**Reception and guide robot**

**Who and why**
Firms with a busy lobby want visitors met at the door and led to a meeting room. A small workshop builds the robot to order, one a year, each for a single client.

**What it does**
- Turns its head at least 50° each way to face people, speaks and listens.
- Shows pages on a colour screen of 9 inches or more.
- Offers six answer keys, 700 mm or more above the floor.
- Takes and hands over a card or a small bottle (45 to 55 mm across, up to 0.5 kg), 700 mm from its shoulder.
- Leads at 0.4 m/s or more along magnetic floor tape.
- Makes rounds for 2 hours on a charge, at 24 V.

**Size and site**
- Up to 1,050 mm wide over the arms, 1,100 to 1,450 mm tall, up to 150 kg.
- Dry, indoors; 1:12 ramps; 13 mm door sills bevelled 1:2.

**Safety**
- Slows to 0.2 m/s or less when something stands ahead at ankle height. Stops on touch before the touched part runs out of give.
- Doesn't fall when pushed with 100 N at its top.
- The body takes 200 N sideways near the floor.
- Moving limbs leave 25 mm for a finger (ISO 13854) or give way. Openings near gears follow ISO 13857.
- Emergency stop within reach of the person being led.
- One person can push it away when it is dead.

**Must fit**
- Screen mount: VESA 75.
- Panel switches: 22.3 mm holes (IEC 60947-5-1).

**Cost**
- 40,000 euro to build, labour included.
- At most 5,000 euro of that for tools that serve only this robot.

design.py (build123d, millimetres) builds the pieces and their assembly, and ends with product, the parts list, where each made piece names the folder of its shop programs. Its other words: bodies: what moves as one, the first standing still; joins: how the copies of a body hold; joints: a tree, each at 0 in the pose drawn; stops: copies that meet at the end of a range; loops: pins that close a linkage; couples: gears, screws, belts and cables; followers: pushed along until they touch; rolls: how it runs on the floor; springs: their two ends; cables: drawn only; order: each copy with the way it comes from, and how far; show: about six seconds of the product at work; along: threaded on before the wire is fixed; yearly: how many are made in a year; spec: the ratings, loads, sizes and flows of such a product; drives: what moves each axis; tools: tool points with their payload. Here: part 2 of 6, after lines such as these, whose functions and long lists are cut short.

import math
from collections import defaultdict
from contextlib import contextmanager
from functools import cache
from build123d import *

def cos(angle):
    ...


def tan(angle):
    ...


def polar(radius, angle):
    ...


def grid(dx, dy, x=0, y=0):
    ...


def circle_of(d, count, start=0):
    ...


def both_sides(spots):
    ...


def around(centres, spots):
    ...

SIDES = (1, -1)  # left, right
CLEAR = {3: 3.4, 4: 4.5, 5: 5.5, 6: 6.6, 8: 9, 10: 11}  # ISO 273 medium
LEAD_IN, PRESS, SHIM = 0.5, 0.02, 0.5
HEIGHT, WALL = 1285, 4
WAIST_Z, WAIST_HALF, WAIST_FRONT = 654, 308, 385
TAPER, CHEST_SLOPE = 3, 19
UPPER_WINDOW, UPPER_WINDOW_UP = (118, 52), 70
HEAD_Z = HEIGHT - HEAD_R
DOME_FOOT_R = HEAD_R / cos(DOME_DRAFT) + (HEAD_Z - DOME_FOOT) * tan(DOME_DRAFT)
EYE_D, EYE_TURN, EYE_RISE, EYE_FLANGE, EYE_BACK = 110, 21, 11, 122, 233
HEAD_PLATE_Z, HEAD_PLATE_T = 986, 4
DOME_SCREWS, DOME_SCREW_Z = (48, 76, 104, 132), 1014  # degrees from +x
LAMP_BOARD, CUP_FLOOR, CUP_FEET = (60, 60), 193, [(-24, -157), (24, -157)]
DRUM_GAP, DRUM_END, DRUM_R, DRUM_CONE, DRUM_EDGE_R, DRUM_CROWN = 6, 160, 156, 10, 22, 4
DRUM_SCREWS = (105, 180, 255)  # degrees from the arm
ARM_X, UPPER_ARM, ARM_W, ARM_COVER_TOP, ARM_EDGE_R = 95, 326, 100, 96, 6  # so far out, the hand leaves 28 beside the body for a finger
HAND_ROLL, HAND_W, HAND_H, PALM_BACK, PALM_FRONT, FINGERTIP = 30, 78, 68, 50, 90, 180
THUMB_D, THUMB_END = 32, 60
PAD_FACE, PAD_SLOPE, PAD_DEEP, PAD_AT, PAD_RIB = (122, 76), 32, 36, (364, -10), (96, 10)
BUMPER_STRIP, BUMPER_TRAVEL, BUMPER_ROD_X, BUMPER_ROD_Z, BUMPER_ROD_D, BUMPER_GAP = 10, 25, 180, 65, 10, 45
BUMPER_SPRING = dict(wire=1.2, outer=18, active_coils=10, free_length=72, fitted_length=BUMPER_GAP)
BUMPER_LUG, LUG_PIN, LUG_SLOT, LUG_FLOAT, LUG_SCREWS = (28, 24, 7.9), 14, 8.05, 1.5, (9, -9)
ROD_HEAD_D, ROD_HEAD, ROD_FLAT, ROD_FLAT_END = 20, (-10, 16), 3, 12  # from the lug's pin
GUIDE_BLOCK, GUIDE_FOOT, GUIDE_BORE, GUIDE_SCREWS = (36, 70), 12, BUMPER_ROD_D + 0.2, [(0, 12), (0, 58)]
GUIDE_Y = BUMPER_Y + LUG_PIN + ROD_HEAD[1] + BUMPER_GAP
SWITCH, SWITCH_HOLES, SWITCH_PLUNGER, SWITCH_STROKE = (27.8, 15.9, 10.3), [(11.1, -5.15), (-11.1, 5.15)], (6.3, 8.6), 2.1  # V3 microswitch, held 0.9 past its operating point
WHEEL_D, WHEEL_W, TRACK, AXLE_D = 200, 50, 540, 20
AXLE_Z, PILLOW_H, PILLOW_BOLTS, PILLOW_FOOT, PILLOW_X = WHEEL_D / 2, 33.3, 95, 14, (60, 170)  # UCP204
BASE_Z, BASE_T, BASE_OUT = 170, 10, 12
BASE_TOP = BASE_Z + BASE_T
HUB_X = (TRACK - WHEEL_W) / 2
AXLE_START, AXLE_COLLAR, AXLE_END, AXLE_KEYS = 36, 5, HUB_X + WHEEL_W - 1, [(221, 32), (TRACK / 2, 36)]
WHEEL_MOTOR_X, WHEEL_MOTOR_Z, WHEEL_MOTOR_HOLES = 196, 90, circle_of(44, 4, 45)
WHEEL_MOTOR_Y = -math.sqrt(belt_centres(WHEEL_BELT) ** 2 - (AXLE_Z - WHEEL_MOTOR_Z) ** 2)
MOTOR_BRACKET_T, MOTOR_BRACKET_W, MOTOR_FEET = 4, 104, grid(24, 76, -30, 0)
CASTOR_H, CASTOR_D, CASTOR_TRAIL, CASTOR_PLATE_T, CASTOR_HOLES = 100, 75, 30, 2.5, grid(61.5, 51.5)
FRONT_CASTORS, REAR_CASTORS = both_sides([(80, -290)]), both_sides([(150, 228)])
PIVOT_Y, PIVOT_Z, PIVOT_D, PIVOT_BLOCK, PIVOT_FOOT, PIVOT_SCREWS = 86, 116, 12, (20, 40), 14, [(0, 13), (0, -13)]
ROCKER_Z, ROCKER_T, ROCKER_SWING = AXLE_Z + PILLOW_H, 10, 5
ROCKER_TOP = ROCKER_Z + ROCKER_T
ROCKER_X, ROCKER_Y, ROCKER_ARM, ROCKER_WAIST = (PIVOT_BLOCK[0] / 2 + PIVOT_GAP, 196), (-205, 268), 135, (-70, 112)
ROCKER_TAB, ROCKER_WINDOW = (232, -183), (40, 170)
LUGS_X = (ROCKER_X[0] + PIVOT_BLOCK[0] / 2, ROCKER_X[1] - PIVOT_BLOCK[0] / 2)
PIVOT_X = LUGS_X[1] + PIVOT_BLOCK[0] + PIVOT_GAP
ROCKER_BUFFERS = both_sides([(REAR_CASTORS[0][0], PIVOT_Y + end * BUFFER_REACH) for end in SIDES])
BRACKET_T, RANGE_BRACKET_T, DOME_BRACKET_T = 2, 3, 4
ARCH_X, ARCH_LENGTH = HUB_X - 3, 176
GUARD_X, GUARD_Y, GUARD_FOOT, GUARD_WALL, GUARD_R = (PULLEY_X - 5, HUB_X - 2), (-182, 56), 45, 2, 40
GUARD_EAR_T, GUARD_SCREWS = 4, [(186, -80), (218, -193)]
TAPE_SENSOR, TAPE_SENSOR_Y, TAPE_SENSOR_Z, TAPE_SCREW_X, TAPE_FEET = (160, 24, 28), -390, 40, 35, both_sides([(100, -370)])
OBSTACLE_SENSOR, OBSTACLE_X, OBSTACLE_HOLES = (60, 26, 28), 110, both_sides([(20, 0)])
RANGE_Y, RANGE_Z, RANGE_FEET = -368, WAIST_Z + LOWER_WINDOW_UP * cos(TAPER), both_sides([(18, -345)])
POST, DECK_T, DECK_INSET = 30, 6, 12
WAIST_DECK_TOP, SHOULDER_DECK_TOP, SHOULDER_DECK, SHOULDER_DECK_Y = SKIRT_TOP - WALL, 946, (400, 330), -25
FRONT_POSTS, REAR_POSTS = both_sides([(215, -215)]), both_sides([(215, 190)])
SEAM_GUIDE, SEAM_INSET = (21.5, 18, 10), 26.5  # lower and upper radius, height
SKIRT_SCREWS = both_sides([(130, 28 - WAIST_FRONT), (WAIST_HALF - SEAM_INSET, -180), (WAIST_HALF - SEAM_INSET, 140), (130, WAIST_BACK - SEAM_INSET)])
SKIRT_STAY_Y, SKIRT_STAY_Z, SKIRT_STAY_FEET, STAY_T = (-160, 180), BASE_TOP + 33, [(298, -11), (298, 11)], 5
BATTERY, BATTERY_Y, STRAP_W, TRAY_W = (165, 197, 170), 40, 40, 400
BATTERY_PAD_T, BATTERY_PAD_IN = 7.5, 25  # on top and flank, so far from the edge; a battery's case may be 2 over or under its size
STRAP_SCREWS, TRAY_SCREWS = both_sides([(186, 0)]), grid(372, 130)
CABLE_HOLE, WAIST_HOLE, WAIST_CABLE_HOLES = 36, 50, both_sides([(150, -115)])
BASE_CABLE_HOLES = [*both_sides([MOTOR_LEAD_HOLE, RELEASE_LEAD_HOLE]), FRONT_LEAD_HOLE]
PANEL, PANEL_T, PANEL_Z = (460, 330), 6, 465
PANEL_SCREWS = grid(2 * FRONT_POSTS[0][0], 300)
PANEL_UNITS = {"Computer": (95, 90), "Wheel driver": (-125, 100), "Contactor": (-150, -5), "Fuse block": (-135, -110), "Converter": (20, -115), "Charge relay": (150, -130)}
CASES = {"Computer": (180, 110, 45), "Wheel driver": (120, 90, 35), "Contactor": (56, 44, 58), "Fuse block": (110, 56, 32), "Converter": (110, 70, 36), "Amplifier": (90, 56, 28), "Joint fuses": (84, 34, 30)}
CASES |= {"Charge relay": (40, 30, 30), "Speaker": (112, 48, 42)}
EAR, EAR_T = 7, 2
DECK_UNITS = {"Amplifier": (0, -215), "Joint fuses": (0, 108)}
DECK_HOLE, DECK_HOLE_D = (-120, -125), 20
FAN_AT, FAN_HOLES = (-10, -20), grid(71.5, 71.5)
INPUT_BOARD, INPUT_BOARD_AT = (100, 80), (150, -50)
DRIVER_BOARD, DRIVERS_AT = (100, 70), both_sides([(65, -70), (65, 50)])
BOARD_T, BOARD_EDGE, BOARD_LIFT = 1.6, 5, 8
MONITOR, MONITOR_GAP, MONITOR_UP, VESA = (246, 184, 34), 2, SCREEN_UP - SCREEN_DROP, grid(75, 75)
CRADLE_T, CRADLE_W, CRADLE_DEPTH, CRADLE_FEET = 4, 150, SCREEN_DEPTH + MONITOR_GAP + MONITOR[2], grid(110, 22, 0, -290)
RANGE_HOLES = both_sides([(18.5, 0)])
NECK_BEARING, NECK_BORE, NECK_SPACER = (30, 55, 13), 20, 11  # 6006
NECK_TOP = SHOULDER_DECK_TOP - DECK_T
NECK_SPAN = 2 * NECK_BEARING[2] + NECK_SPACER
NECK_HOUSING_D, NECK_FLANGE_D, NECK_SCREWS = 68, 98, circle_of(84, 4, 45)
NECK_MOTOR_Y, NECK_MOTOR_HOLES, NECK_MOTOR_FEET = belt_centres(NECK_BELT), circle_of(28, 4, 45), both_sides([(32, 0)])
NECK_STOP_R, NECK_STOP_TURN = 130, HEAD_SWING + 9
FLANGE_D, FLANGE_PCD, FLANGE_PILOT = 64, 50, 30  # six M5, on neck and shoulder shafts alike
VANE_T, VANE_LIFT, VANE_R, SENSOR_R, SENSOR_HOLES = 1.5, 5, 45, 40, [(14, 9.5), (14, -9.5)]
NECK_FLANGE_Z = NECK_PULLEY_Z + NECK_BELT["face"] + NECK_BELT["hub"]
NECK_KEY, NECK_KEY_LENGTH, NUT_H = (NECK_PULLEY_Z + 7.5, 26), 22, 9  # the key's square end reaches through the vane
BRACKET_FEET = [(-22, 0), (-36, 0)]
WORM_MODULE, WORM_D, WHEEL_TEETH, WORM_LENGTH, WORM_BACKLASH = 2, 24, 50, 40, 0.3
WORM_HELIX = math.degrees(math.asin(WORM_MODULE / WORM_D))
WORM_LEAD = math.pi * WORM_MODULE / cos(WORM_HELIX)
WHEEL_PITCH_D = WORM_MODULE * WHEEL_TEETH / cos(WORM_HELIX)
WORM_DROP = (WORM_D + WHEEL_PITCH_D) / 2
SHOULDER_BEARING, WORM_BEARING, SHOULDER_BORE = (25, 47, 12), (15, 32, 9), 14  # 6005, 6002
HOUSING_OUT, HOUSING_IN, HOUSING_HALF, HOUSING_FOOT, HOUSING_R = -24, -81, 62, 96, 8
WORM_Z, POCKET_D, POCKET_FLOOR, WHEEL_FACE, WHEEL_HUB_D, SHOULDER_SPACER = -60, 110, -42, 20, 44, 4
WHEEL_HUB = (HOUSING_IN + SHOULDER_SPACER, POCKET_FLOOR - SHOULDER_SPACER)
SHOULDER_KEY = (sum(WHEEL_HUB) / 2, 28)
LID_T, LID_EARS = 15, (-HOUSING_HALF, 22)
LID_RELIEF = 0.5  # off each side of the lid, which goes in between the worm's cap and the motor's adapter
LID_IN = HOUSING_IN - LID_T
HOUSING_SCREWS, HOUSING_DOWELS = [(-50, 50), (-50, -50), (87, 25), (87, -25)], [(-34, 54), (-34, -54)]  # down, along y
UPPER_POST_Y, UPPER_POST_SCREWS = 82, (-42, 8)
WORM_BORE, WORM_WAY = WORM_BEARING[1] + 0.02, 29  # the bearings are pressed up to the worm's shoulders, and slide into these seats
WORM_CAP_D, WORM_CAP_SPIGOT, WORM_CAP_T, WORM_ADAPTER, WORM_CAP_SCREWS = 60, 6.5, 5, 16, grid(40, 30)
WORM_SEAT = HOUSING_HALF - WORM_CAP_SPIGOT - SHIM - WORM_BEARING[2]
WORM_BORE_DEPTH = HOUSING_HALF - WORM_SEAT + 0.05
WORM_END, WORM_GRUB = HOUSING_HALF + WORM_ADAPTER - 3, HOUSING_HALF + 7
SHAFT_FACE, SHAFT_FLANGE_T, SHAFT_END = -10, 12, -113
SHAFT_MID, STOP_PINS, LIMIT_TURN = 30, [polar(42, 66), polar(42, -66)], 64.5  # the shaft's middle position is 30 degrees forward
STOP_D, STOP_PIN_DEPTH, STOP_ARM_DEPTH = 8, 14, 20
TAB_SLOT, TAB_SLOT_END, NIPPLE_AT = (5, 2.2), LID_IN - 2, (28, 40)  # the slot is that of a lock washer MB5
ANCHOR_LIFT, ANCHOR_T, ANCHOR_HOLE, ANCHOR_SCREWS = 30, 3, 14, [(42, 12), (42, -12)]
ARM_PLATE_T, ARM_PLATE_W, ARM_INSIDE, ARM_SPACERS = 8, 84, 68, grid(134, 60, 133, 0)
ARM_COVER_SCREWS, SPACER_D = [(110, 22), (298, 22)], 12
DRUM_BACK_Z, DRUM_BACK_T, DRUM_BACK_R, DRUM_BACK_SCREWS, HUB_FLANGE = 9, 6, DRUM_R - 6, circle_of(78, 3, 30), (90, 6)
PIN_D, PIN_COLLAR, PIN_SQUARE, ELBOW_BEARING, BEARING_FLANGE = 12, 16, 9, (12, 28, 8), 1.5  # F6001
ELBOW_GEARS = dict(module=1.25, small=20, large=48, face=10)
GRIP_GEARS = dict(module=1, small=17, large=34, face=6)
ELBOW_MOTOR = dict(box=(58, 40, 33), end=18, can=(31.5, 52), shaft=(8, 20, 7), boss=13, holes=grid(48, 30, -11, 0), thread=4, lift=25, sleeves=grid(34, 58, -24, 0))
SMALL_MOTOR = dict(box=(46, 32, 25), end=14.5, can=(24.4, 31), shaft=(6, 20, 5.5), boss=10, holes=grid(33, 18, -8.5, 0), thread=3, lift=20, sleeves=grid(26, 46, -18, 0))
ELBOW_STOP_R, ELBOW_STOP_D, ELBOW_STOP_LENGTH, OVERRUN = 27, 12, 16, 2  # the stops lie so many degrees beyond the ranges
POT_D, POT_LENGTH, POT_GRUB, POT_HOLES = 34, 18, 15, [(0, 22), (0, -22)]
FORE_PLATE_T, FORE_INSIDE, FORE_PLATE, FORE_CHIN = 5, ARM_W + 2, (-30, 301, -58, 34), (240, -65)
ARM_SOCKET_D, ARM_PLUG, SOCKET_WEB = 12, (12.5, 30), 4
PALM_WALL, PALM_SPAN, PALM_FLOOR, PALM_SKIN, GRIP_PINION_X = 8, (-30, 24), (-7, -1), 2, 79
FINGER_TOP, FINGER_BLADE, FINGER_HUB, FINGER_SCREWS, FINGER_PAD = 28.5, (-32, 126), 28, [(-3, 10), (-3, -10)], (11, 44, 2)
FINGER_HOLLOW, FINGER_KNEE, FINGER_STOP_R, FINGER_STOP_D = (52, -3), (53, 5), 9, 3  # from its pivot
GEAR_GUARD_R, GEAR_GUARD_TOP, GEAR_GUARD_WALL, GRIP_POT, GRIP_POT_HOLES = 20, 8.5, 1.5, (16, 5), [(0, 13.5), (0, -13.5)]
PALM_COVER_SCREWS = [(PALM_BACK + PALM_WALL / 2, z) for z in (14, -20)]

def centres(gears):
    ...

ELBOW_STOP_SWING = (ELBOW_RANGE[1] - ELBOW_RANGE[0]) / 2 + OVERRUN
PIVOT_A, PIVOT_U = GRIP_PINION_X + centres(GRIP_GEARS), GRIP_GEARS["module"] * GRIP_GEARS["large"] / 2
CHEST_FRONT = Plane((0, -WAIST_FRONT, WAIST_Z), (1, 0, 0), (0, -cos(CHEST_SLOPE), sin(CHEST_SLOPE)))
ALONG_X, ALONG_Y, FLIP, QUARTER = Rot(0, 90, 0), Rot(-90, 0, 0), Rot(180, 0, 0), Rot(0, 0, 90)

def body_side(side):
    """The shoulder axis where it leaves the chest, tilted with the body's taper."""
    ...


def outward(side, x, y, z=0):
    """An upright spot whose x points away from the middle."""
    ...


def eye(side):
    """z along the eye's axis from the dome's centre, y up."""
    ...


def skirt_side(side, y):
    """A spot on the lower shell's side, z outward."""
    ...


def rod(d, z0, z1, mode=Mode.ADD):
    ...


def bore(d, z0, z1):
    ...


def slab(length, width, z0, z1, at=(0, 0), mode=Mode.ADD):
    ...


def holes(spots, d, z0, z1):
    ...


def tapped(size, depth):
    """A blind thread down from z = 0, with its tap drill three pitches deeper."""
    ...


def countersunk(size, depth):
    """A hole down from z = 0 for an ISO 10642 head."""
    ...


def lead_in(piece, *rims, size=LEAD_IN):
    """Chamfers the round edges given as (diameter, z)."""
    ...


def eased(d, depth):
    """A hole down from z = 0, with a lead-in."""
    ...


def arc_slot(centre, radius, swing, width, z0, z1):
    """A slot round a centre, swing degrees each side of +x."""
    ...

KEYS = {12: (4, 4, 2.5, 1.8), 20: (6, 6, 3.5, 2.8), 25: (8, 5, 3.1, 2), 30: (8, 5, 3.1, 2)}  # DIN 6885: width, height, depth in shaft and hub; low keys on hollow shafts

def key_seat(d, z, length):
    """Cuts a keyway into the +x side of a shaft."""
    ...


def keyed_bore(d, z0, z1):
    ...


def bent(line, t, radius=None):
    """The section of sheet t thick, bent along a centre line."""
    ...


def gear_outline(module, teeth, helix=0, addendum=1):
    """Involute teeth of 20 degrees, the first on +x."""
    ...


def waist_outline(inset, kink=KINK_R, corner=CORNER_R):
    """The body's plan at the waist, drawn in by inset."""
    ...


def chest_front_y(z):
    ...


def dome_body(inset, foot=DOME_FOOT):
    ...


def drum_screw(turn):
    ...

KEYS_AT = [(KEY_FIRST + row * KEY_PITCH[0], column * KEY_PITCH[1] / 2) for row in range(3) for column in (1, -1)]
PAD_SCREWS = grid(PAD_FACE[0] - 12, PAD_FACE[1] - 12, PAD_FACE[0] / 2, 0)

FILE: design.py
def make_keypad_face():
    with BuildPart() as face:
        with BuildSketch():
            with Locations((PAD_FACE[0] / 2, 0)):
                RectangleRounded(*PAD_FACE, 2)
            with Locations(*KEYS_AT):
                Circle(8.1, mode=Mode.SUBTRACT)
            with Locations(*PAD_SCREWS):
                Circle(CLEAR[3] / 2, mode=Mode.SUBTRACT)
        extrude(amount=2)
    return face.part


GRIP_MOTOR = Location((GRIP_PINION_X, -PIVOT_U, PALM_FLOOR[0]), (0, 0, -90))
THUMB = Pos(GRIP_PINION_X, 0, PALM_FLOOR[0] - SMALL_MOTOR["box"][2] / 2) * ALONG_Y  # z along the gripper motor's can


def palm_body(inset):
    with BuildPart() as body:
        slab(PALM_FRONT - PALM_BACK + 10, HAND_W - 2 * inset, inset - HAND_H / 2 - 2, HAND_H / 2 - inset, ((PALM_FRONT + PALM_BACK + 10) / 2, 0))
        fillet(body.edges().filter_by(Axis.X), 6 - inset)
        with Locations(THUMB):
            rod(THUMB_D - 2 * inset, 0, THUMB_END - inset)
        fillet(body.edges().group_by(Axis.Y)[-1], 8 - inset)
    return body.part


def palm_screw(side, x, z):
    return Location((x, side * HAND_W / 2, z), (-90 * side, 0, 0))


def palm_cover(side):
    """x along the hand from the wrist, y the way the fingers open."""
    with BuildPart() as cover:
        add(palm_body(0))
        add(palm_body(PALM_SKIN), mode=Mode.SUBTRACT)
        slab(40, 2 * HAND_W, PALM_FLOOR[1], HAND_H, (PALM_FRONT + 20, 0), Mode.SUBTRACT)
        slab(PALM_SKIN, HAND_W - 2 * PALM_SKIN, GEAR_GUARD_TOP + 0.3, HAND_H / 2 - PALM_SKIN, (PALM_FRONT - PALM_SKIN / 2, 0))
        split(bisect_by=Plane((0, side * 0.2, 0), z_dir=(0, side, 0)))
        with Locations(*[palm_screw(side, *spot) for spot in PALM_COVER_SCREWS]):
            bore(CLEAR[3], 0, -PALM_SKIN)
    return cover.part


def make_inner_palm_cover():
    """Its lump covers the motor's can."""
    return palm_cover(1)


def make_outer_palm_cover():
    return palm_cover(-1)


FINGER_REACH, FINGER_ROOT, FINGER_FACE = FINGERTIP - PIVOT_A, FINGER_BLADE[1] - PIVOT_A, FINGER_PAD[2] - PIVOT_U
FINGER_INSIDE = [(FINGER_REACH, FINGER_FACE), (FINGER_REACH - FINGER_PAD[0], FINGER_FACE), FINGER_HOLLOW, (FINGER_ROOT, -9)]
FINGER_PADS = [(0, 1, FINGER_PAD[0] / 2), (1, 2, FINGER_PAD[0] / 2 + 0.2), (2, 3, FINGER_PAD[0] / 2 + 9)]  # between these corners, so far from the first


def finger(side):
    """Built round its pivot. Its tip closes flat on a card, and its hollow takes a bottle of 40 to 65 at two lines."""
    reach, root, low, foot, arm = FINGER_REACH, FINGER_ROOT, FINGER_BLADE[0], GRIP_GEARS["face"], GEAR_GUARD_TOP + 0.5
    plan = [(0, FINGER_HUB / 2), (root, 13), FINGER_KNEE, (reach, FINGER_FACE + 5), *FINGER_INSIDE, (0, -12)]
    flank = [(-15, arm), (root, arm), (root, low), (reach, low + 6), (reach, FINGER_TOP - 4), (root, FINGER_TOP), (-15, FINGER_TOP)]
    with BuildPart() as blade:
        with BuildSketch(Plane.XY.offset(low)):
            Polygon(*[(x, side * y) for x, y in plan][::-side], align=None)
        extrude(amount=FINGER_TOP - low)
        with BuildSketch(Plane.XZ):
            Polygon(*flank, align=None)
        extrude(amount=HAND_W, both=True, mode=Mode.INTERSECT)
        rod(FINGER_HUB, foot, FINGER_TOP)
        bore(6.4, foot, FINGER_TOP)
        holes(FINGER_SCREWS, CLEAR[3], foot, FINGER_TOP)
        holes(FINGER_SCREWS, 6, foot + 15, FINGER_TOP)
    return blade.part


def make_inner_finger():
    return finger(1)


def make_outer_finger():
    return finger(-1)


def make_finger_pad():
    with BuildPart() as pad:
        with BuildSketch():
            RectangleRounded(*FINGER_PAD[:2], 1)
        extrude(amount=FINGER_PAD[2])
    return pad.part


# ---- Base, running gear and bumper


def ring(outside, inside, length):
    with BuildPart() as sleeve:
        rod(outside, 0, length)
        bore(inside, 0, length)
        lead_in(sleeve, *[(d, z) for d in (outside, inside) for z in (0, length)], size=0.3)
    return sleeve.part


def coil(spring):
    with BuildPart() as coils:
        rod(spring["outer"], 0, spring["fitted_length"])
        bore(spring["outer"] - 2 * spring["wire"], 0, spring["fitted_length"])
    return coils.part


def folded(line, t, width):
    """Sheet that is bent along a centre line in the xz plane."""
    with BuildPart() as sheet:
        with BuildSketch(Plane.XZ):
            add(bent(line, t))
        extrude(amount=width / 2, both=True)
    return sheet.part


def slots(spots, size, play, z0, z1):
    """Screw holes drawn out along y, for tensioning a belt."""
    with BuildSketch(Plane.XY.offset(z0), mode=Mode.PRIVATE) as outlines:
        with Locations(*spots):
            SlotCenterToCenter(play, CLEAR[size], rotation=90)
    extrude(outlines.sketch.moved(Pos(0, 0, z0 - outlines.sketch.center().Z)), z1 - z0, dir=(0, 0, 1), mode=Mode.SUBTRACT)


PILLOW_SCREWS = around([(x, 0) for x in PILLOW_X], [(0, PILLOW_BOLTS / 2), (0, -PILLOW_BOLTS / 2)])
PIVOTS_AT = [(x, PIVOT_Y) for x in (0, PIVOT_X, -PIVOT_X)]
GUIDES_AT = both_sides([(BUMPER_ROD_X, GUIDE_Y)])


@cache
def make_base_plate():
    threads = {
        8: around(FRONT_CASTORS, CASTOR_HOLES),
        6: ROCKER_BUFFERS + around([(0, BATTERY_Y)], STRAP_SCREWS),
        5: TAPE_FEET + RANGE_FEET + around([(0, BATTERY_Y)], TRAY_SCREWS) + both_sides(around([(0, y) for y in SKIRT_STAY_Y], SKIRT_STAY_FEET)),
    }
    with BuildPart() as plate:
        with BuildSketch():
            add(waist_outline(-BASE_OUT))
            with Locations(*both_sides([(ARCH_X + WHEEL_D / 2, 0)])):  # wheel arches
                RectangleRounded(WHEEL_D, ARCH_LENGTH, 10, mode=Mode.SUBTRACT)
        extrude(amount=BASE_T)
        for size, spots in threads.items():
            holes(spots, size, 0, BASE_T)
        holes(FRONT_POSTS + REAR_POSTS, CLEAR[8], 0, BASE_T)
        holes(around(GUIDES_AT, GUIDE_SCREWS), CLEAR[6], 0, BASE_T)
        with Locations(*[(*spot, BASE_T) for spot in around(PIVOTS_AT, PIVOT_SCREWS)]):
            countersunk(6, BASE_T)
        holes(BASE_CABLE_HOLES, CABLE_HOLE, 0, BASE_T)
    return plate.part


def make_axle():
    with BuildPart() as shaft:
        rod(AXLE_D - 0.01, AXLE_START, AXLE_END)
        rod(AXLE_D + 8, HUB_X - AXLE_COLLAR, HUB_X)
        lead_in(shaft, (AXLE_D - 0.01, AXLE_START), (AXLE_D - 0.01, AXLE_END), size=1)
        for z, length in AXLE_KEYS:
            key_seat(AXLE_D, z, length)
        with Locations((0, 0, AXLE_END)):
            tapped(8, 19)
    return shaft.part


MOTOR_BRACKET = [(-54, ROCKER_Z - WHEEL_MOTOR_Z - MOTOR_BRACKET_T / 2), (MOTOR_BRACKET_T / 2, ROCKER_Z - WHEEL_MOTOR_Z - MOTOR_BRACKET_T / 2), (MOTOR_BRACKET_T / 2, -32)]


def make_motor_bracket():
    with BuildPart() as bracket:
        add(folded(MOTOR_BRACKET, MOTOR_BRACKET_T, MOTOR_BRACKET_W))
        slots(MOTOR_FEET, 6, 8, 0, ROCKER_Z)
        with Locations(ALONG_X):
            bore(32.4, 0, MOTOR_BRACKET_T)
            holes(WHEEL_MOTOR_HOLES, CLEAR[5], 0, MOTOR_BRACKET_T)
    return bracket.part


def belt_guard(side):
    """A trough round the wheel's belt, open upward and towards the motor's bracket."""
    (inner, outer), (front, rear) = GUARD_X, GUARD_Y
    with BuildPart() as guard:
        for inset, mode in ((0, Mode.ADD), (GUARD_WALL, Mode.SUBTRACT)):
            with BuildSketch(Plane.YZ.offset(side * (inner + outer) / 2)) as flank:
                with Locations(((front + rear) / 2, GUARD_FOOT + inset)):
                    Rectangle(rear - front - 2 * inset, ROCKER_TOP - GUARD_FOOT - inset, align=(Align.CENTER, Align.MIN))
                fillet(flank.vertices().group_by(Axis.Y)[0], GUARD_R - inset)
            extrude(amount=(outer - inner) / 2 - inset, both=True, mode=mode)
        for x, y in GUARD_SCREWS:
            slab(24, 24, ROCKER_Z - GUARD_EAR_T, ROCKER_Z, (side * x, y))
        holes([(side * x, y) for x, y in GUARD_SCREWS], CLEAR[5], ROCKER_Z - GUARD_EAR_T, ROCKER_Z)
        slab(2 * MOTOR_BRACKET_T + 1, MOTOR_BRACKET_W + 9, 0, ROCKER_TOP, (side * WHEEL_MOTOR_X, WHEEL_MOTOR_Y), Mode.SUBTRACT)
        with BuildSketch(Plane.YZ):
            SlotCenterPoint((0, ROCKER_TOP), (0, AXLE_Z), AXLE_D + 12)
        extrude(amount=side * TRACK / 2, mode=Mode.SUBTRACT)
    return guard.part


def make_left_belt_guard():
    return belt_guard(1)


def make_right_belt_guard():
    return belt_guard(-1)


def make_castor_spacer():
    return ring(16, 8.5, ROCKER_Z - CASTOR_H)


def make_castor_pillar():
    return ring(18, 9, BASE_Z - CASTOR_H)


def make_rocker():
    """The left one; the right one is the same plate turned over."""
    (inner, outer), (front, rear), (fore, aft), (tab_x, tab_y) = ROCKER_X, ROCKER_Y, ROCKER_WAIST, ROCKER_TAB
    faces = (-ROCKER_T / 2, ROCKER_T / 2)
    corners = [(inner, fore), (ROCKER_ARM, fore), (ROCKER_ARM, front), (tab_x, front), (tab_x, tab_y), (outer, tab_y), (outer, rear), (REAR_CASTORS[0][0] - 45, rear), (inner, aft)]
    with BuildPart() as rocker:
        with BuildSketch() as outline:
            Polygon(*corners, align=None)
            fillet(outline.vertices(), 5)
            with Locations((sum(PILLOW_X) / 2, PIVOT_Y / 2)):
                RectangleRounded(*ROCKER_WINDOW, 12, mode=Mode.SUBTRACT)
        extrude(amount=ROCKER_T / 2, both=True)
        holes(PILLOW_SCREWS, 10, *faces)
        holes(around(REAR_CASTORS[:1], CASTOR_HOLES), 8, *faces)
        holes(around([(WHEEL_MOTOR_X, WHEEL_MOTOR_Y)], MOTOR_FEET), 6, *faces)
        holes(GUARD_SCREWS, 5, *faces)
        holes(around([(x, PIVOT_Y) for x in LUGS_X], PIVOT_SCREWS), CLEAR[6], *faces)
    return rocker.part


def eye_block(top, d):
    """It hangs under a plate; its origin is on the rockers' pivot."""
    with BuildPart() as block:
        slab(*PIVOT_BLOCK, -PIVOT_FOOT, top - PIVOT_Z)
        with Locations(*[outward(side, PIVOT_BLOCK[0] / 2, 0) * ALONG_X for side in SIDES]):
            eased(d, PIVOT_BLOCK[0])
        with Locations(*[(*spot, top - PIVOT_Z) for spot in PIVOT_SCREWS]):
            tapped(6, 18)
    return block.part


def make_pivot_block():
    return eye_block(BASE_Z, PIVOT_D + 0.02)


def make_rocker_lug():
    return eye_block(ROCKER_Z, PIVOT_D + 2 - PRESS)


def make_bumper_spring():
    return coil(BUMPER_SPRING)


ROD_LENGTH = ROD_HEAD[1] + BUMPER_GAP + GUIDE_BLOCK[1]
SWITCH_AT = Plane((GUIDE_BLOCK[0] / 2, GUIDE_BLOCK[1] - SWITCH_PLUNGER[1], SWITCH_PLUNGER[0]), (0, 0, -1), (1, 0, 0)).location
LUG_FACE = Location((0, -LUG_PIN, 0), (90, 0, 0))


def make_bumper_lug():
    """Its slot runs outward from the pin: the strip can swing, and a push from one side is borne by the rod that needn't slide."""
    width, depth, height = BUMPER_LUG
    with BuildPart() as lug:
        with BuildSketch() as outline:
            with Locations((0, depth / 2 - LUG_PIN)):
                Rectangle(width, depth)
            fillet(outline.vertices().group_by(Axis.Y)[-1], 10)
            with Locations((LUG_FLOAT / 2, 0)):
                SlotCenterToCenter(LUG_FLOAT, LUG_SLOT, mode=Mode.SUBTRACT)
        extrude(amount=height / 2, both=True)
        with Locations(*[LUG_FACE * Pos(x, 0) for x in LUG_SCREWS]):
            tapped(4, 12)
    return lug.part


def bumper_rod_blank():
    with BuildPart() as slider:
        rod(ROD_HEAD_D, *ROD_HEAD)
        rod(BUMPER_ROD_D + 4, 0, ROD_HEAD[1] + BUMPER_GAP - BUMPER_TRAVEL)
        rod(BUMPER_ROD_D - 0.1, 0, ROD_LENGTH)
        lead_in(slider, (BUMPER_ROD_D - 0.1, ROD_LENGTH))
        with Locations((0, 0, ROD_LENGTH)):
            tapped(4, 12)
    return slider.part


def make_bumper_rod():
    """Its origin is under the lug's pin; x is up."""
    with BuildPart() as slider:
        add(bumper_rod_blank())
        slab(ROD_HEAD_D, ROD_HEAD_D, ROD_HEAD[0], ROD_FLAT_END, (ROD_FLAT + ROD_HEAD_D / 2, 0), Mode.SUBTRACT)
        holes([ALONG_X], 6, -ROD_HEAD_D, ROD_FLAT)
    return slider.part


def make_guide_block():
    """Its origin is where the rod enters it."""
    with BuildPart() as block:
        slab(*GUIDE_BLOCK, -GUIDE_FOOT, BASE_Z - BUMPER_ROD_Z, (0, GUIDE_BLOCK[1] / 2))
        with Locations(ALONG_Y * FLIP):
            eased(GUIDE_BORE, GUIDE_BLOCK[1])
        with Locations(*[(*spot, BASE_Z - BUMPER_ROD_Z) for spot in GUIDE_SCREWS]):
            tapped(6, 18)
        with Locations(*[SWITCH_AT * Pos(spot) for spot in SWITCH_HOLES]):
            tapped(3, 11)
    return block.part


def make_bumper_flag():
    """It holds the switch in, and lets it go as the bumper gives."""
    with BuildPart() as flag:
        with BuildSketch():
            with Locations((9.5, 0)):
                RectangleRounded(35, 20, 2)
        extrude(amount=BRACKET_T)
        bore(CLEAR[4], 0, BRACKET_T)
    return flag.part


TAPE_BRACKET = [(TAPE_FEET[0][1] + 12, BASE_Z - BRACKET_T / 2), (TAPE_SENSOR_Y - BRACKET_T / 2, BASE_Z - BRACKET_T / 2), (TAPE_SENSOR_Y - BRACKET_T / 2, TAPE_SENSOR_Z - 12)]
RANGE_BRACKET = [(y + RANGE_BRACKET_T / 2, z + RANGE_BRACKET_T / 2) for y, z in ((RANGE_FEET[0][1] + 12, BASE_TOP), (RANGE_Y, BASE_TOP), (RANGE_Y, RANGE_Z + 10))]
TAPE_FACE, RANGE_FACE = Location((0, TAPE_SENSOR_Y, TAPE_SENSOR_Z), (90, 0, 0)), Location((0, RANGE_Y, RANGE_Z), (90, 0, 0))
TAPE_HOLES, OBSTACLES_AT = both_sides([(TAPE_SCREW_X, 0)]), both_sides([(OBSTACLE_X, 0)])
ACROSS = QUARTER.inverse()  # from the robot's axes to those of a piece that is bent about x


def make_tape_bracket():
    with BuildPart() as bracket:
        add(folded(TAPE_BRACKET, BRACKET_T, 2 * OBSTACLE_X + OBSTACLE_SENSOR[0]))
        with Locations(ACROSS):
            holes(TAPE_FEET, CLEAR[5], BASE_Z - BRACKET_T, BASE_Z)
        with Locations(ACROSS * TAPE_FACE):
            holes(TAPE_HOLES + around(OBSTACLES_AT, OBSTACLE_HOLES), CLEAR[4], 0, BRACKET_T)
            slab(2 * OBSTACLE_X - 40, 70, 0, BRACKET_T, (0, 66), Mode.SUBTRACT)
    return bracket.part


def make_range_bracket():
    with BuildPart() as bracket:
        add(folded(RANGE_BRACKET, RANGE_BRACKET_T, 60))
        with Locations(ACROSS):
            holes(RANGE_FEET, CLEAR[5], BASE_TOP, BASE_TOP + RANGE_BRACKET_T)
        with Locations(ACROSS * RANGE_FACE):
            holes(RANGE_HOLES, 3, 0, -RANGE_BRACKET_T)
    return bracket.part


# ---- Frame

SKIRT_STAY = [(SKIRT_STAY_FEET[0][0] - 14, BASE_TOP + STAY_T / 2)]
SKIRT_STAY += [(WAIST_HALF + (WAIST_Z - z) * tan(TAPER) - (WALL + STAY_T / 2) / cos(TAPER), z) for z in (BASE_TOP + STAY_T / 2, SKIRT_STAY_Z + 12)]


def make_skirt_stay():
    with BuildPart() as stay:
        add(folded(SKIRT_STAY, STAY_T, 44))
        holes(SKIRT_STAY_FEET, CLEAR[5], BASE_TOP, BASE_TOP + STAY_T)
        holes([skirt_side(1, 0)], 5, 0, -WALL - STAY_T - 1)
    return stay.part


def make_seam_guide():
    """It clamps the lower shell to the deck, leads the chest on, and backs the chest's foot against a push."""
    with BuildPart() as guide:
        foot, top, height = SEAM_GUIDE
        rod(foot, 0, height)
        with Locations((0, 0, 1)):
            Cone(foot, top, height - 1, align=(Align.CENTER, Align.CENTER, Align.MIN))
        bore(CLEAR[4], 0, height)
    return guide.part


TRAY = [(i * (BATTERY[1] / 2 + 3.5), z) for i, z in ((-1, 20), (-1, BRACKET_T / 2), (1, BRACKET_T / 2), (1, 20))]


def make_battery_tray():
    with BuildPart() as tray:
        add(folded(TRAY, BRACKET_T, TRAY_W))
        with Locations(ACROSS):
            holes(TRAY_SCREWS, CLEAR[5], 0, BRACKET_T)
            holes(STRAP_SCREWS, CLEAR[6], 0, BRACKET_T)
    return tray.part


STRAP_LEG = BATTERY[0] + BATTERY_PAD_T + BRACKET_T / 2
STRAP_HALF = [(STRAP_SCREWS[0][0] + 12, BRACKET_T / 2), (STRAP_LEG, BRACKET_T / 2), (STRAP_LEG, BATTERY[2] + BATTERY_PAD_T + BRACKET_T / 2)]
STRAP = [(-x, z) for x, z in STRAP_HALF] + STRAP_HALF[::-1]


def make_battery_strap():
    with BuildPart() as strap:
        add(folded(STRAP, BRACKET_T, STRAP_W))
        holes(STRAP_SCREWS, CLEAR[6], 0, BRACKET_T)
    return strap.part


POST_LENGTH = WAIST_DECK_TOP - DECK_T - BASE_TOP


def make_lower_post():
    with BuildPart() as post:
        slab(POST, POST, 0, POST_LENGTH)
        with Locations(FLIP, (0, 0, POST_LENGTH)):
            tapped(8, 22)
        holes([Pos(0, 0, PANEL_Z - BASE_TOP + up) * ALONG_Y for _, up in PANEL_SCREWS[:2]], 5, -POST / 2, POST / 2)
    return post.part


def upper_post(side, y):
    return body_side(side) * Rot(0, 0, 90 - 90 * side) * Pos(LID_IN - POST / 2, y, 0)


POST_ENDS = [(z - upper_post(1, 0).position.Z) / cos(TAPER) for z in (WAIST_DECK_TOP, NECK_TOP)]
POST_FEET, POST_HEADS = ([tuple((upper_post(side, i * UPPER_POST_Y) * Pos(0, 0, end)).position)[:2] for side in SIDES for i in SIDES] for end in POST_ENDS)


def make_upper_post():
    """It leans with the chest's side; its ends are mitred level."""
    ends = [Location((0, 0, POST_ENDS[0]), (0, 180 + TAPER, 0)), Location((0, 0, POST_ENDS[1]), (0, TAPER, 0))]
    with BuildPart() as post:
        slab(POST, POST, POST_ENDS[0] - 5, POST_ENDS[1] + 5)
        for end in ends:
            split(bisect_by=Plane(end), keep=Keep.BOTTOM)
        with Locations(*ends):
            tapped(8, 22)
        holes([Pos(0, 0, -down) * ALONG_X for down in UPPER_POST_SCREWS], 6, -POST / 2, POST / 2)
    return post.part


def ear_holes(unit):
    return both_sides([(CASES[unit][0] / 2 + EAR, 0)])


def board_holes(size):
    return grid(*[side - 2 * BOARD_EDGE for side in size])


def make_electronics_panel():
    with BuildPart() as panel:
        with BuildSketch():
            RectangleRounded(*PANEL, 6)
        extrude(amount=-PANEL_T)
        holes(PANEL_SCREWS, CLEAR[5], 0, -PANEL_T)
        holes([FAN_AT], 76, 0, -PANEL_T)
        holes(around([FAN_AT], FAN_HOLES) + [spot for unit, at in PANEL_UNITS.items() for spot in around([at], ear_holes(unit))], 4, 0, -PANEL_T)
        holes(around([INPUT_BOARD_AT], board_holes(INPUT_BOARD)), 3, 0, -PANEL_T)
    return panel.part


@cache
def make_waist_deck():
    with BuildPart() as deck:
        with BuildSketch():
            add(waist_outline(DECK_INSET))
            with Locations(*both_sides([(90, 185)])):  # air ways
                RectangleRounded(150, 110, 20, mode=Mode.SUBTRACT)
        extrude(amount=-DECK_T)
        holes(FRONT_POSTS + REAR_POSTS + POST_FEET, CLEAR[8], 0, -DECK_T)
        holes(CRADLE_FEET, CLEAR[5], 0, -DECK_T)
        holes(SKIRT_SCREWS + [spot for unit, at in DECK_UNITS.items() for spot in around([at], ear_holes(unit))], 4, 0, -DECK_T)
        holes(around(DRIVERS_AT, board_holes(DRIVER_BOARD)), 3, 0, -DECK_T)
        holes(WAIST_CABLE_HOLES, WAIST_HOLE, 0, -DECK_T)
    return deck.part


def cradle_spot(z):
    return chest_front_y(z) + (CRADLE_DEPTH + CRADLE_T / 2) / cos(CHEST_SLOPE), z


CRADLE = [(CRADLE_FEET[0][1] + 12, WAIST_DECK_TOP + CRADLE_T / 2), cradle_spot(WAIST_DECK_TOP + CRADLE_T / 2), cradle_spot(890)]
CRADLE_FACE = CHEST_FRONT.offset(-CRADLE_DEPTH).location


def make_monitor_cradle():
    with BuildPart() as cradle:
        add(folded(CRADLE, CRADLE_T, CRADLE_W))
        with Locations(ACROSS):
            holes(CRADLE_FEET, CLEAR[5], WAIST_DECK_TOP, WAIST_DECK_TOP + CRADLE_T)
        with Locations(ACROSS * CRADLE_FACE):
            holes(around([(0, MONITOR_UP)], VESA), CLEAR[4], 0, -CRADLE_T)  # VESA 75
            holes([(0, MONITOR_UP)], CABLE_HOLE, 0, -CRADLE_T)
            holes(around([(0, UPPER_WINDOW_UP)], ear_holes("Speaker")), 4, 0, -CRADLE_T)
    return cradle.part


NECK_SENSOR = Rot(0, 0, -90) * Pos(SENSOR_R, 0)
NECK_BUFFERS = [polar(NECK_STOP_R, 90 + side * NECK_STOP_TURN) for side in SIDES]


def make_shoulder_deck():
    with BuildPart() as deck:
        with BuildSketch():
            with Locations((0, SHOULDER_DECK_Y)):
                RectangleRounded(*SHOULDER_DECK, 30)
        extrude(amount=-DECK_T)
        bore(NECK_BEARING[1] - 5, 0, -DECK_T)
        holes([(0, NECK_MOTOR_Y)], 44, 0, -DECK_T)
        holes([DECK_HOLE], DECK_HOLE_D, 0, -DECK_T)
        holes(POST_HEADS, CLEAR[8], 0, -DECK_T)
        holes(NECK_SCREWS, CLEAR[5], 0, -DECK_T)
        holes(NECK_BUFFERS, 6, 0, -DECK_T)
        holes(around([(0, NECK_MOTOR_Y)], NECK_MOTOR_FEET), 4, 0, -DECK_T)
        holes([NECK_SENSOR * Pos(spot) for spot in SENSOR_HOLES], 3, 0, -DECK_T)
    return deck.part


def bare_board(size):
    with BuildPart() as board:
        slab(*size, 0, BOARD_T)
        holes(board_holes(size), 3.2, 0, BOARD_T)
    return board.part


def make_joint_driver():
    return bare_board(DRIVER_BOARD)


def make_neck_driver():
    return bare_board(DRIVER_BOARD)


def make_hand_driver():
    return bare_board(DRIVER_BOARD)


def make_input_board():
    return bare_board(INPUT_BOARD)


def make_eye_lamp():
    return bare_board(LAMP_BOARD)


# ---- Neck and the inside of the head


def make_neck_housing():
    """Its origin is under the shoulder deck."""
    with BuildPart() as housing:
        rod(NECK_FLANGE_D, 0, -8)
        rod(NECK_HOUSING_D, 0, -NECK_SPAN - 3)
        bore(NECK_BEARING[1] - PRESS, 0, -NECK_SPAN)
        bore(NECK_BEARING[1] - 6, 0, -NECK_SPAN - 3)
        lead_in(housing, (NECK_BEARING[1] - PRESS, 0))
        holes(NECK_SCREWS, 5, 0, -8)
    return housing.part


NECK_END = NECK_TOP - NECK_SPAN - NUT_H - 3


def make_neck_shaft():
    with BuildPart() as shaft:
        rod(NECK_BEARING[0], NECK_END, HEAD_PLATE_Z)  # M30 x 1.5 at its foot
        rod(FLANGE_D, NECK_FLANGE_Z, HEAD_PLATE_Z)
        rod(FLANGE_PILOT, HEAD_PLATE_Z, HEAD_PLATE_Z + 3)
        bore(NECK_BORE, NECK_END, HEAD_PLATE_Z + 3)
        lead_in(shaft, (NECK_BEARING[0], NECK_END), (NECK_BORE, NECK_END), (FLANGE_PILOT, HEAD_PLATE_Z + 3), (NECK_BORE, HEAD_PLATE_Z + 3), size=1)
        holes(circle_of(FLANGE_PCD, 6, 30), 5, NECK_FLANGE_Z, HEAD_PLATE_Z)
        key_seat(NECK_BEARING[0], *NECK_KEY)
    return shaft.part


def make_neck_inner_spacer():
    return ring(37, NECK_BEARING[0] + 0.1, NECK_SPACER)


def make_neck_outer_spacer():
    return ring(NECK_BEARING[1] - 0.1, 49, NECK_SPACER)


def vane(shaft):
    with BuildPart() as flag:
        with BuildSketch():
            Circle(22)
            Polygon((0, 0), polar(2 * VANE_R, -12), polar(2 * VANE_R, 12), align=None)
            Circle(VANE_R, mode=Mode.INTERSECT)
        extrude(amount=VANE_T)
        bore(shaft + 0.3, 0, VANE_T)
    return flag.part


def make_neck_vane():
    """The pulley's key clocks it."""
    width, _, _, depth = KEYS[NECK_BEARING[0]]
    with BuildPart() as flag:
        add(vane(NECK_BEARING[0]))
        slab(width + 0.1, NECK_BEARING[0] / 2 + depth + 0.3, 0, VANE_T, (0, (NECK_BEARING[0] / 2 + depth + 0.3) / 2), Mode.SUBTRACT)
    return flag.part

def make_neck_motor_plate():
    with BuildPart() as plate:
        with BuildSketch():
            RectangleRounded(84, 48, 6)
        extrude(amount=BRACKET_T)
        bore(20.4, 0, BRACKET_T)
        holes(NECK_MOTOR_HOLES, CLEAR[3], 0, BRACKET_T)
        slots(NECK_MOTOR_FEET, 4, 6, 0, BRACKET_T)
    return plate.part


DOME_INSIDE = DOME_FOOT_R - WALL - 1
HEAD_PLATE_TOP = HEAD_PLATE_Z + HEAD_PLATE_T
DOME_BRACKET = [(-46, DOME_BRACKET_T / 2), (-DOME_BRACKET_T / 2, DOME_BRACKET_T / 2), (-DOME_BRACKET_T / 2, DOME_SCREW_Z - HEAD_PLATE_TOP + 9)]
DOME_BRACKETS = [Rot(0, 0, turn) * Pos(DOME_INSIDE, 0) for turn in DOME_SCREWS]


def make_head_plate():
    with BuildPart() as plate:
        rod(2 * DOME_INSIDE, 0, HEAD_PLATE_T)
        bore(FLANGE_PILOT + 0.3, 0, HEAD_PLATE_T)
        holes(circle_of(FLANGE_PCD, 6, 30), CLEAR[5], 0, HEAD_PLATE_T)
        holes([polar(145, turn) for turn in (-25, 25, 155, 205)], 110, 0, HEAD_PLATE_T)
        holes([(0, NECK_STOP_R)], 5, 0, HEAD_PLATE_T)
        holes([at * Pos(spot) for at in DOME_BRACKETS for spot in BRACKET_FEET], 4, 0, HEAD_PLATE_T)
        holes([Rot(0, 0, side * EYE_TURN) * Pos(spot) for side in SIDES for spot in CUP_FEET], 4, 0, HEAD_PLATE_T)
    return plate.part


def make_dome_bracket():
    with BuildPart() as bracket:
        add(folded(DOME_BRACKET, DOME_BRACKET_T, 20))
        holes(BRACKET_FEET, CLEAR[4], 0, DOME_BRACKET_T)
        holes([Pos(0, 0, DOME_SCREW_Z - HEAD_PLATE_TOP) * ALONG_X], 4, 0, -DOME_BRACKET_T)
    return bracket.part


def make_dome_rest():
    with BuildPart() as rest:
        slab(20, 30, HEAD_PLATE_TOP, HEAD_PLATE_TOP + 16, (DOME_INSIDE, 0))
        add(dome_body(WALL + 0.05), mode=Mode.INTERSECT)
    return rest.part


LAMP_AT = eye(0) * Pos(0, 0, CUP_FLOOR + BOARD_LIFT)


def make_eye_cup():
    """It holds the lamp behind the lens, and keeps its light out of the dome."""
    rear = CUP_FEET[0][1] + 12
    with BuildPart() as cup:
        slab(64, 54, HEAD_PLATE_TOP, HEAD_PLATE_TOP + 4, (0, rear - 27))
        with BuildSketch(Plane.YZ):
            Polygon((rear - 54, HEAD_PLATE_TOP), (rear, HEAD_PLATE_TOP), (rear - 42, HEAD_Z + 30), (rear - 54, HEAD_Z + 30), align=None)
        extrude(amount=3, both=True)
        with Locations(eye(0)):
            rod(EYE_D - 2, CUP_FLOOR - 2, EYE_BACK - 2)
            bore(EYE_D - 6, CUP_FLOOR, EYE_BACK)
            with Locations(*board_holes(LAMP_BOARD)):
                rod(7, CUP_FLOOR, CUP_FLOOR + BOARD_LIFT)
                bore(2.3, CUP_FLOOR - 2, CUP_FLOOR + BOARD_LIFT)
            holes([(0, 40)], 10, CUP_FLOOR - 2, CUP_FLOOR)
        holes(CUP_FEET, CLEAR[4], HEAD_PLATE_TOP, HEAD_PLATE_TOP + 4)
    return cup.part


# ---- Shoulder gearbox

LIMIT_SENSORS = [Pos(0, 0, LID_IN) * Rot(0, 0, 180 + side * LIMIT_TURN) * Pos(SENSOR_R, 0) * FLIP for side in SIDES]
LID_EAR_SCREWS = [(down, side * UPPER_POST_Y) for side in SIDES for down in UPPER_POST_SCREWS]


def housing_outline(relief=0):
    with BuildSketch(mode=Mode.PRIVATE) as outline:
        with Locations(((HOUSING_FOOT - HOUSING_HALF) / 2, 0)):
            RectangleRounded(HOUSING_FOOT + HOUSING_HALF, 2 * (HOUSING_HALF - relief), HOUSING_R / 2)
    return outline.sketch


@cache
def make_shoulder_housing():
    faces = [Pos(WORM_DROP, 0, WORM_Z) * Rot(90 * side, 0, 0) * Pos(0, 0, HOUSING_HALF) for side in SIDES]
    with BuildPart() as housing:
        with BuildSketch(Plane.XY.offset(HOUSING_IN)):
            add(housing_outline())
        extrude(amount=HOUSING_OUT - HOUSING_IN)
        bore(POCKET_D, HOUSING_IN, POCKET_FLOOR)
        with Locations(Pos(0, 0, POCKET_FLOOR) * FLIP):
            eased(SHOULDER_BEARING[1] - PRESS, SHOULDER_BEARING[2])
        bore(SHOULDER_BEARING[1] - 5, POCKET_FLOOR, HOUSING_OUT)
        with Locations(*faces):
            bore(WORM_WAY, 0, -HOUSING_HALF)
            eased(WORM_BORE, WORM_BORE_DEPTH)
            with Locations(*WORM_CAP_SCREWS):
                tapped(4, 11)
        with Locations((0, 0, HOUSING_OUT), Pos(0, 0, HOUSING_IN) * FLIP):
            with Locations(*HOUSING_SCREWS):
                tapped(5, 12)
        with Locations(*[(*spot, HOUSING_OUT) for spot in STOP_PINS]):
            eased(STOP_D - PRESS, STOP_PIN_DEPTH)
        with Locations(*[Pos(*spot, HOUSING_IN) * FLIP for spot in HOUSING_DOWELS]):
            eased(6 - PRESS, 10)
    return housing.part


@cache
def make_shoulder_lid():
    with BuildPart() as lid:
        with BuildSketch(Plane.XY.offset(LID_IN)) as outline:
            add(housing_outline(LID_RELIEF))
            with Locations((sum(LID_EARS) / 2, 0)):
                RectangleRounded(LID_EARS[1] - LID_EARS[0], 2 * UPPER_POST_Y + POST, HOUSING_R)
            fillet([v for v in outline.vertices() if abs(v.X - LID_EARS[1]) < 0.01 and abs(abs(v.Y) - HOUSING_HALF + LID_RELIEF) < 0.01], HOUSING_R)
        extrude(amount=LID_T)
        with Locations((0, 0, HOUSING_IN)):
            eased(SHOULDER_BEARING[1] - PRESS, SHOULDER_BEARING[2] + SHIM)
            with Locations(*HOUSING_DOWELS):
                eased(6.02, LID_T)
        bore(SHOULDER_BEARING[1] - 5, HOUSING_IN, LID_IN)
        holes(HOUSING_SCREWS, CLEAR[5], HOUSING_IN, LID_IN)
        holes([NIPPLE_AT], 6, HOUSING_IN, LID_IN)
        holes(LID_EAR_SCREWS, CLEAR[6], HOUSING_IN, LID_IN)
        with Locations(*[at * Pos(spot) for at in LIMIT_SENSORS for spot in SENSOR_HOLES]):
            tapped(3, 7)
        with Locations(*[Pos(*spot, LID_IN) * FLIP for spot in ANCHOR_SCREWS]):
            tapped(5, 10)
    return lid.part


def make_lead_anchor():
    """Its cord grip holds the arm's leads on the shoulder's axis, so that they twist inside the shaft and don't pull at their plugs."""
    reach, half = ANCHOR_SCREWS[0]
    with BuildPart() as anchor:
        with BuildSketch():
            with Locations(((reach - 6) / 2, 0)):
                RectangleRounded(reach + 22, 2 * half + 16, 6)
        extrude(amount=ANCHOR_T)
        bore(ANCHOR_HOLE, 0, ANCHOR_T)
        holes(ANCHOR_SCREWS, CLEAR[5], 0, ANCHOR_T)
    return anchor.part


STOP_FLAT = FLANGE_D / 2 - 1
STOP_ARM = Pos(STOP_FLAT, 0, SHAFT_FACE - SHAFT_FLANGE_T / 2) * ALONG_X


def make_shoulder_shaft():
    d = SHOULDER_BEARING[0]
    with BuildPart() as shaft:
        rod(FLANGE_PILOT - 0.02, SHAFT_FACE + 3, POCKET_FLOOR + SHOULDER_BEARING[2])
        rod(FLANGE_D, SHAFT_FACE, SHAFT_FACE - SHAFT_FLANGE_T)
        rod(d, SHAFT_FACE, SHAFT_END)  # M25 x 1.5 at its end
        bore(SHOULDER_BORE, SHAFT_FACE + 3, SHAFT_END)
        lead_in(shaft, (d, SHAFT_END), (SHOULDER_BORE, SHAFT_END), (FLANGE_PILOT - 0.02, SHAFT_FACE + 3), (SHOULDER_BORE, SHAFT_FACE + 3), size=1)
        holes(circle_of(FLANGE_PCD, 6, SHAFT_MID), 5, SHAFT_FACE, SHAFT_FACE - SHAFT_FLANGE_T)
        key_seat(d, *SHOULDER_KEY)
        with BuildSketch(Plane((d / 2 - TAB_SLOT[1], 0, SHAFT_END), (0, 0, 1), (1, 0, 0))):
            SlotOverall(2 * (TAB_SLOT_END - SHAFT_END), TAB_SLOT[0])
        extrude(amount=TAB_SLOT[1], mode=Mode.SUBTRACT)
        with Locations(STOP_ARM):
            slab(2 * SHAFT_FLANGE_T, FLANGE_D, 0, 2, mode=Mode.SUBTRACT)
            bore(STOP_D - PRESS, 0, -STOP_ARM_DEPTH)
    return shaft.part


@cache
def make_worm_wheel():
    """It is hobbed with its worm's own form: throat and roots wrap round the worm, and the flanks bear along lines."""
    # the hollow of the flanks is drawn as a helix
    twist = math.degrees(WHEEL_FACE * tan(WORM_HELIX) / (WHEEL_PITCH_D / 2))
    start = Location((0, 0, WORM_Z - WHEEL_FACE / 2), (0, 0, -twist / 2)) * gear_outline(WORM_MODULE, WHEEL_TEETH, WORM_HELIX, 1.5)
    with BuildPart() as roots:
        rod(WHEEL_PITCH_D + 1.5 * WORM_MODULE, WORM_Z - WHEEL_FACE / 2, WORM_Z + WHEEL_FACE / 2)
        with Locations((0, 0, WORM_Z)):
            Torus(WORM_DROP, WORM_D / 2 + 1.2 * WORM_MODULE, mode=Mode.SUBTRACT)
    with BuildPart() as wheel:
        add(Solid.extrude_linear_with_rotation(start, (0, 0, WORM_Z - WHEEL_FACE / 2), (0, 0, WHEEL_FACE), twist))
        add(roots.part)
        with Locations((0, 0, WORM_Z)):
            Torus(WORM_DROP, WORM_D / 2 - WORM_MODULE, mode=Mode.SUBTRACT)
        rod(WHEEL_HUB_D, *WHEEL_HUB)
        keyed_bore(SHOULDER_BEARING[0], *WHEEL_HUB)
        lead_in(wheel, *[(SHOULDER_BEARING[0], z) for z in WHEEL_HUB])
    return wheel.part


WORM_TIP, WORM_ROOT = WORM_D + 2 * WORM_MODULE, WORM_D - 2.5 * WORM_MODULE
WORM_GROOVE = WORM_LEAD / 2 + WORM_BACKLASH - (WORM_D - WORM_ROOT) * tan(20)  # at its root


@cache
def make_worm():
    """One start, right-handed."""
    depth, start = (WORM_TIP - WORM_ROOT) / 2 + 0.5, -4 * WORM_LEAD
    with BuildPart() as groove:
        with BuildSketch(Plane.XZ):
            Polygon(*[(WORM_ROOT / 2 + out, start + i * (WORM_GROOVE / 2 + out * tan(20))) for out, i in ((0, 1), (0, -1), (depth, -1), (depth, 1))], align=None)
        sweep(path=Edge.make_helix(WORM_LEAD, WORM_LEAD, WORM_D / 2, (0, 0, start)), is_frenet=True)
    with BuildPart() as thread:
        rod(WORM_TIP, -WORM_LENGTH / 2, WORM_LENGTH / 2)
        for turn in range(8):
            add(Pos(0, 0, turn * WORM_LEAD) * groove.part, mode=Mode.SUBTRACT)
    with BuildPart() as worm:
        rod(WORM_ROOT - 0.5, -WORM_SEAT, WORM_SEAT)
        rod(WORM_BEARING[0], -WORM_SEAT - WORM_BEARING[2], WORM_END)
        lead_in(worm, (WORM_BEARING[0], -WORM_SEAT - WORM_BEARING[2]), (WORM_BEARING[0], WORM_END))
        add(thread.part)
        bore(8, WORM_END, WORM_END - 18)
        holes([Pos(0, 0, WORM_GRUB) * ALONG_X], 4, 0, WORM_BEARING[0])
    return worm.part


def worm_cover(thickness):
    """Its spigot enters the worm's bore and bears on the outer ring."""
    with BuildPart() as cover:
        rod(WORM_CAP_D, 0, thickness)
        rod(WORM_BEARING[1] - 0.06, 0, -WORM_CAP_SPIGOT)
        lead_in(cover, (WORM_BEARING[1] - 0.06, -WORM_CAP_SPIGOT))
        holes(WORM_CAP_SCREWS, CLEAR[4], 0, thickness)
    return cover.part


def make_worm_cap():
    with BuildPart() as cap:
        add(worm_cover(WORM_CAP_T))
        bore(25, -WORM_CAP_SPIGOT, 2 - WORM_CAP_SPIGOT)
    return cap.part


def make_motor_adapter():
    with BuildPart() as adapter:
        add(worm_cover(WORM_ADAPTER))
        bore(25, -WORM_CAP_SPIGOT, WORM_ADAPTER)
        holes([Pos(0, 0, WORM_GRUB - HOUSING_HALF) * ALONG_X], 8, 0, WORM_CAP_D)  # for the key to the worm's set screw
    return adapter.part


def make_shoulder_spacer():
    return ring(31, SHOULDER_BEARING[0] + 0.1, SHOULDER_SPACER)


def make_vane_spacer():
    return ring(31, SHOULDER_BEARING[0] + 0.1, LID_T - SHOULDER_BEARING[2] + VANE_LIFT)


def make_shoulder_vane():
    """Its tab lies in the shaft's slot, so that the nut can't turn it."""
    width, depth = TAB_SLOT
    with BuildPart() as flag:
        add(vane(SHOULDER_BEARING[0]))
        slab(2 * depth - 0.6, width - 0.15, 0, VANE_T, (-SHOULDER_BEARING[0] / 2, 0))
    return flag.part


# ---- Arm frames, elbows, wrist and gripper

HUB_END = ARM_X - ARM_INSIDE / 2 - ARM_PLATE_T


def make_arm_hub():
    seat = DRUM_BACK_Z + DRUM_BACK_T
    with BuildPart() as hub:
        rod(FLANGE_D, SHAFT_FACE, HUB_END)
        rod(HUB_FLANGE[0], seat, seat + HUB_FLANGE[1])
        rod(FLANGE_PILOT, HUB_END, HUB_END + 3)
        bore(NECK_BORE, SHAFT_FACE, HUB_END + 3)
        bore(FLANGE_PILOT, SHAFT_FACE, SHAFT_FACE + 3.5)
        lead_in(hub, (FLANGE_D, SHAFT_FACE), (FLANGE_PILOT, SHAFT_FACE), (FLANGE_PILOT, HUB_END + 3), (NECK_BORE, HUB_END + 3))
        holes(circle_of(FLANGE_PCD, 6), CLEAR[5], SHAFT_FACE, HUB_END)
        holes(DRUM_BACK_SCREWS, CLEAR[4], seat, seat + HUB_FLANGE[1])
    return hub.part


def make_drum_back():
    with BuildPart() as back:
        rod(2 * DRUM_BACK_R, DRUM_BACK_Z, DRUM_BACK_Z + DRUM_BACK_T)
        bore(FLANGE_D + 0.4, 0, HUB_END)
        holes([polar(98, turn) for turn in range(120, 241, 60)], 80, 0, HUB_END)  # none beside the arm, where a finger could get in
        holes(DRUM_BACK_SCREWS, 4, 0, HUB_END)
        with Locations(*[drum_screw(turn) * Pos(0, 0, DRUM_BACK_R + 1.5 - DRUM_R) for turn in DRUM_SCREWS]):
            tapped(3, 9)
    return back.part


def arm_plate():
    with BuildPart() as plate:
        with BuildSketch():
            SlotCenterPoint((UPPER_ARM / 2, 0), (UPPER_ARM, 0), ARM_PLATE_W)
            SlotCenterPoint((135, 0), (200, 0), 26, mode=Mode.SUBTRACT)
        extrude(amount=ARM_PLATE_T)
        with Locations(Pos(UPPER_ARM, 0, ARM_PLATE_T), Pos(UPPER_ARM, 0) * FLIP):
            eased(ELBOW_BEARING[1] - PRESS, ARM_PLATE_T)
        arc_slot((UPPER_ARM, 0), ELBOW_STOP_R, ELBOW_STOP_SWING - math.degrees(0.5 / ELBOW_STOP_R), ELBOW_STOP_D + 1, 0, ARM_PLATE_T)  # its ends are the elbow's stops
        holes(ARM_SPACERS, CLEAR[5], 0, ARM_PLATE_T)
        holes([(x, side * y) for x, y in ARM_COVER_SCREWS for side in SIDES], 3, 0, ARM_PLATE_T)
    return plate.part


def make_inner_arm_plate():
    with BuildPart() as plate:
        add(arm_plate())
        bore(FLANGE_PILOT + 0.3, 0, ARM_PLATE_T)
        holes(circle_of(FLANGE_PCD, 6), CLEAR[5], 0, ARM_PLATE_T)
        holes(around([(UPPER_ARM - centres(ELBOW_GEARS), 0)], ELBOW_MOTOR["sleeves"]), 4, 0, ARM_PLATE_T)
    return plate.part


def make_outer_arm_plate():
    with BuildPart() as plate:
        add(arm_plate())
        bore(FLANGE_D - 2, 0, ARM_PLATE_T)  # the hub's screws are reached through here
        holes(around([(UPPER_ARM, 0)], POT_HOLES), 3, 0, ARM_PLATE_T)
    return plate.part


def pillar(length):
    with BuildPart() as spacer:
        rod(SPACER_D, 0, length)
        lead_in(spacer, (SPACER_D, 0), (SPACER_D, length))
        with Locations(FLIP, (0, 0, length)):
            tapped(5, 13)
    return spacer.part


def make_arm_pillar():
    return pillar(ARM_INSIDE)


def make_forearm_pillar():
    return pillar(FORE_INSIDE)


def make_elbow_stop():
    with BuildPart() as stud:
        rod(ELBOW_STOP_D, 0, -ELBOW_STOP_LENGTH)
        lead_in(stud, (ELBOW_STOP_D, 0), (ELBOW_STOP_D, -ELBOW_STOP_LENGTH))
        tapped(5, 9)
    return stud.part


SOCKET_AT = Pos(ARM_SPACERS[2][0] - SOCKET_WEB / 2, 0) * ALONG_X * FLIP  # z towards the shoulder
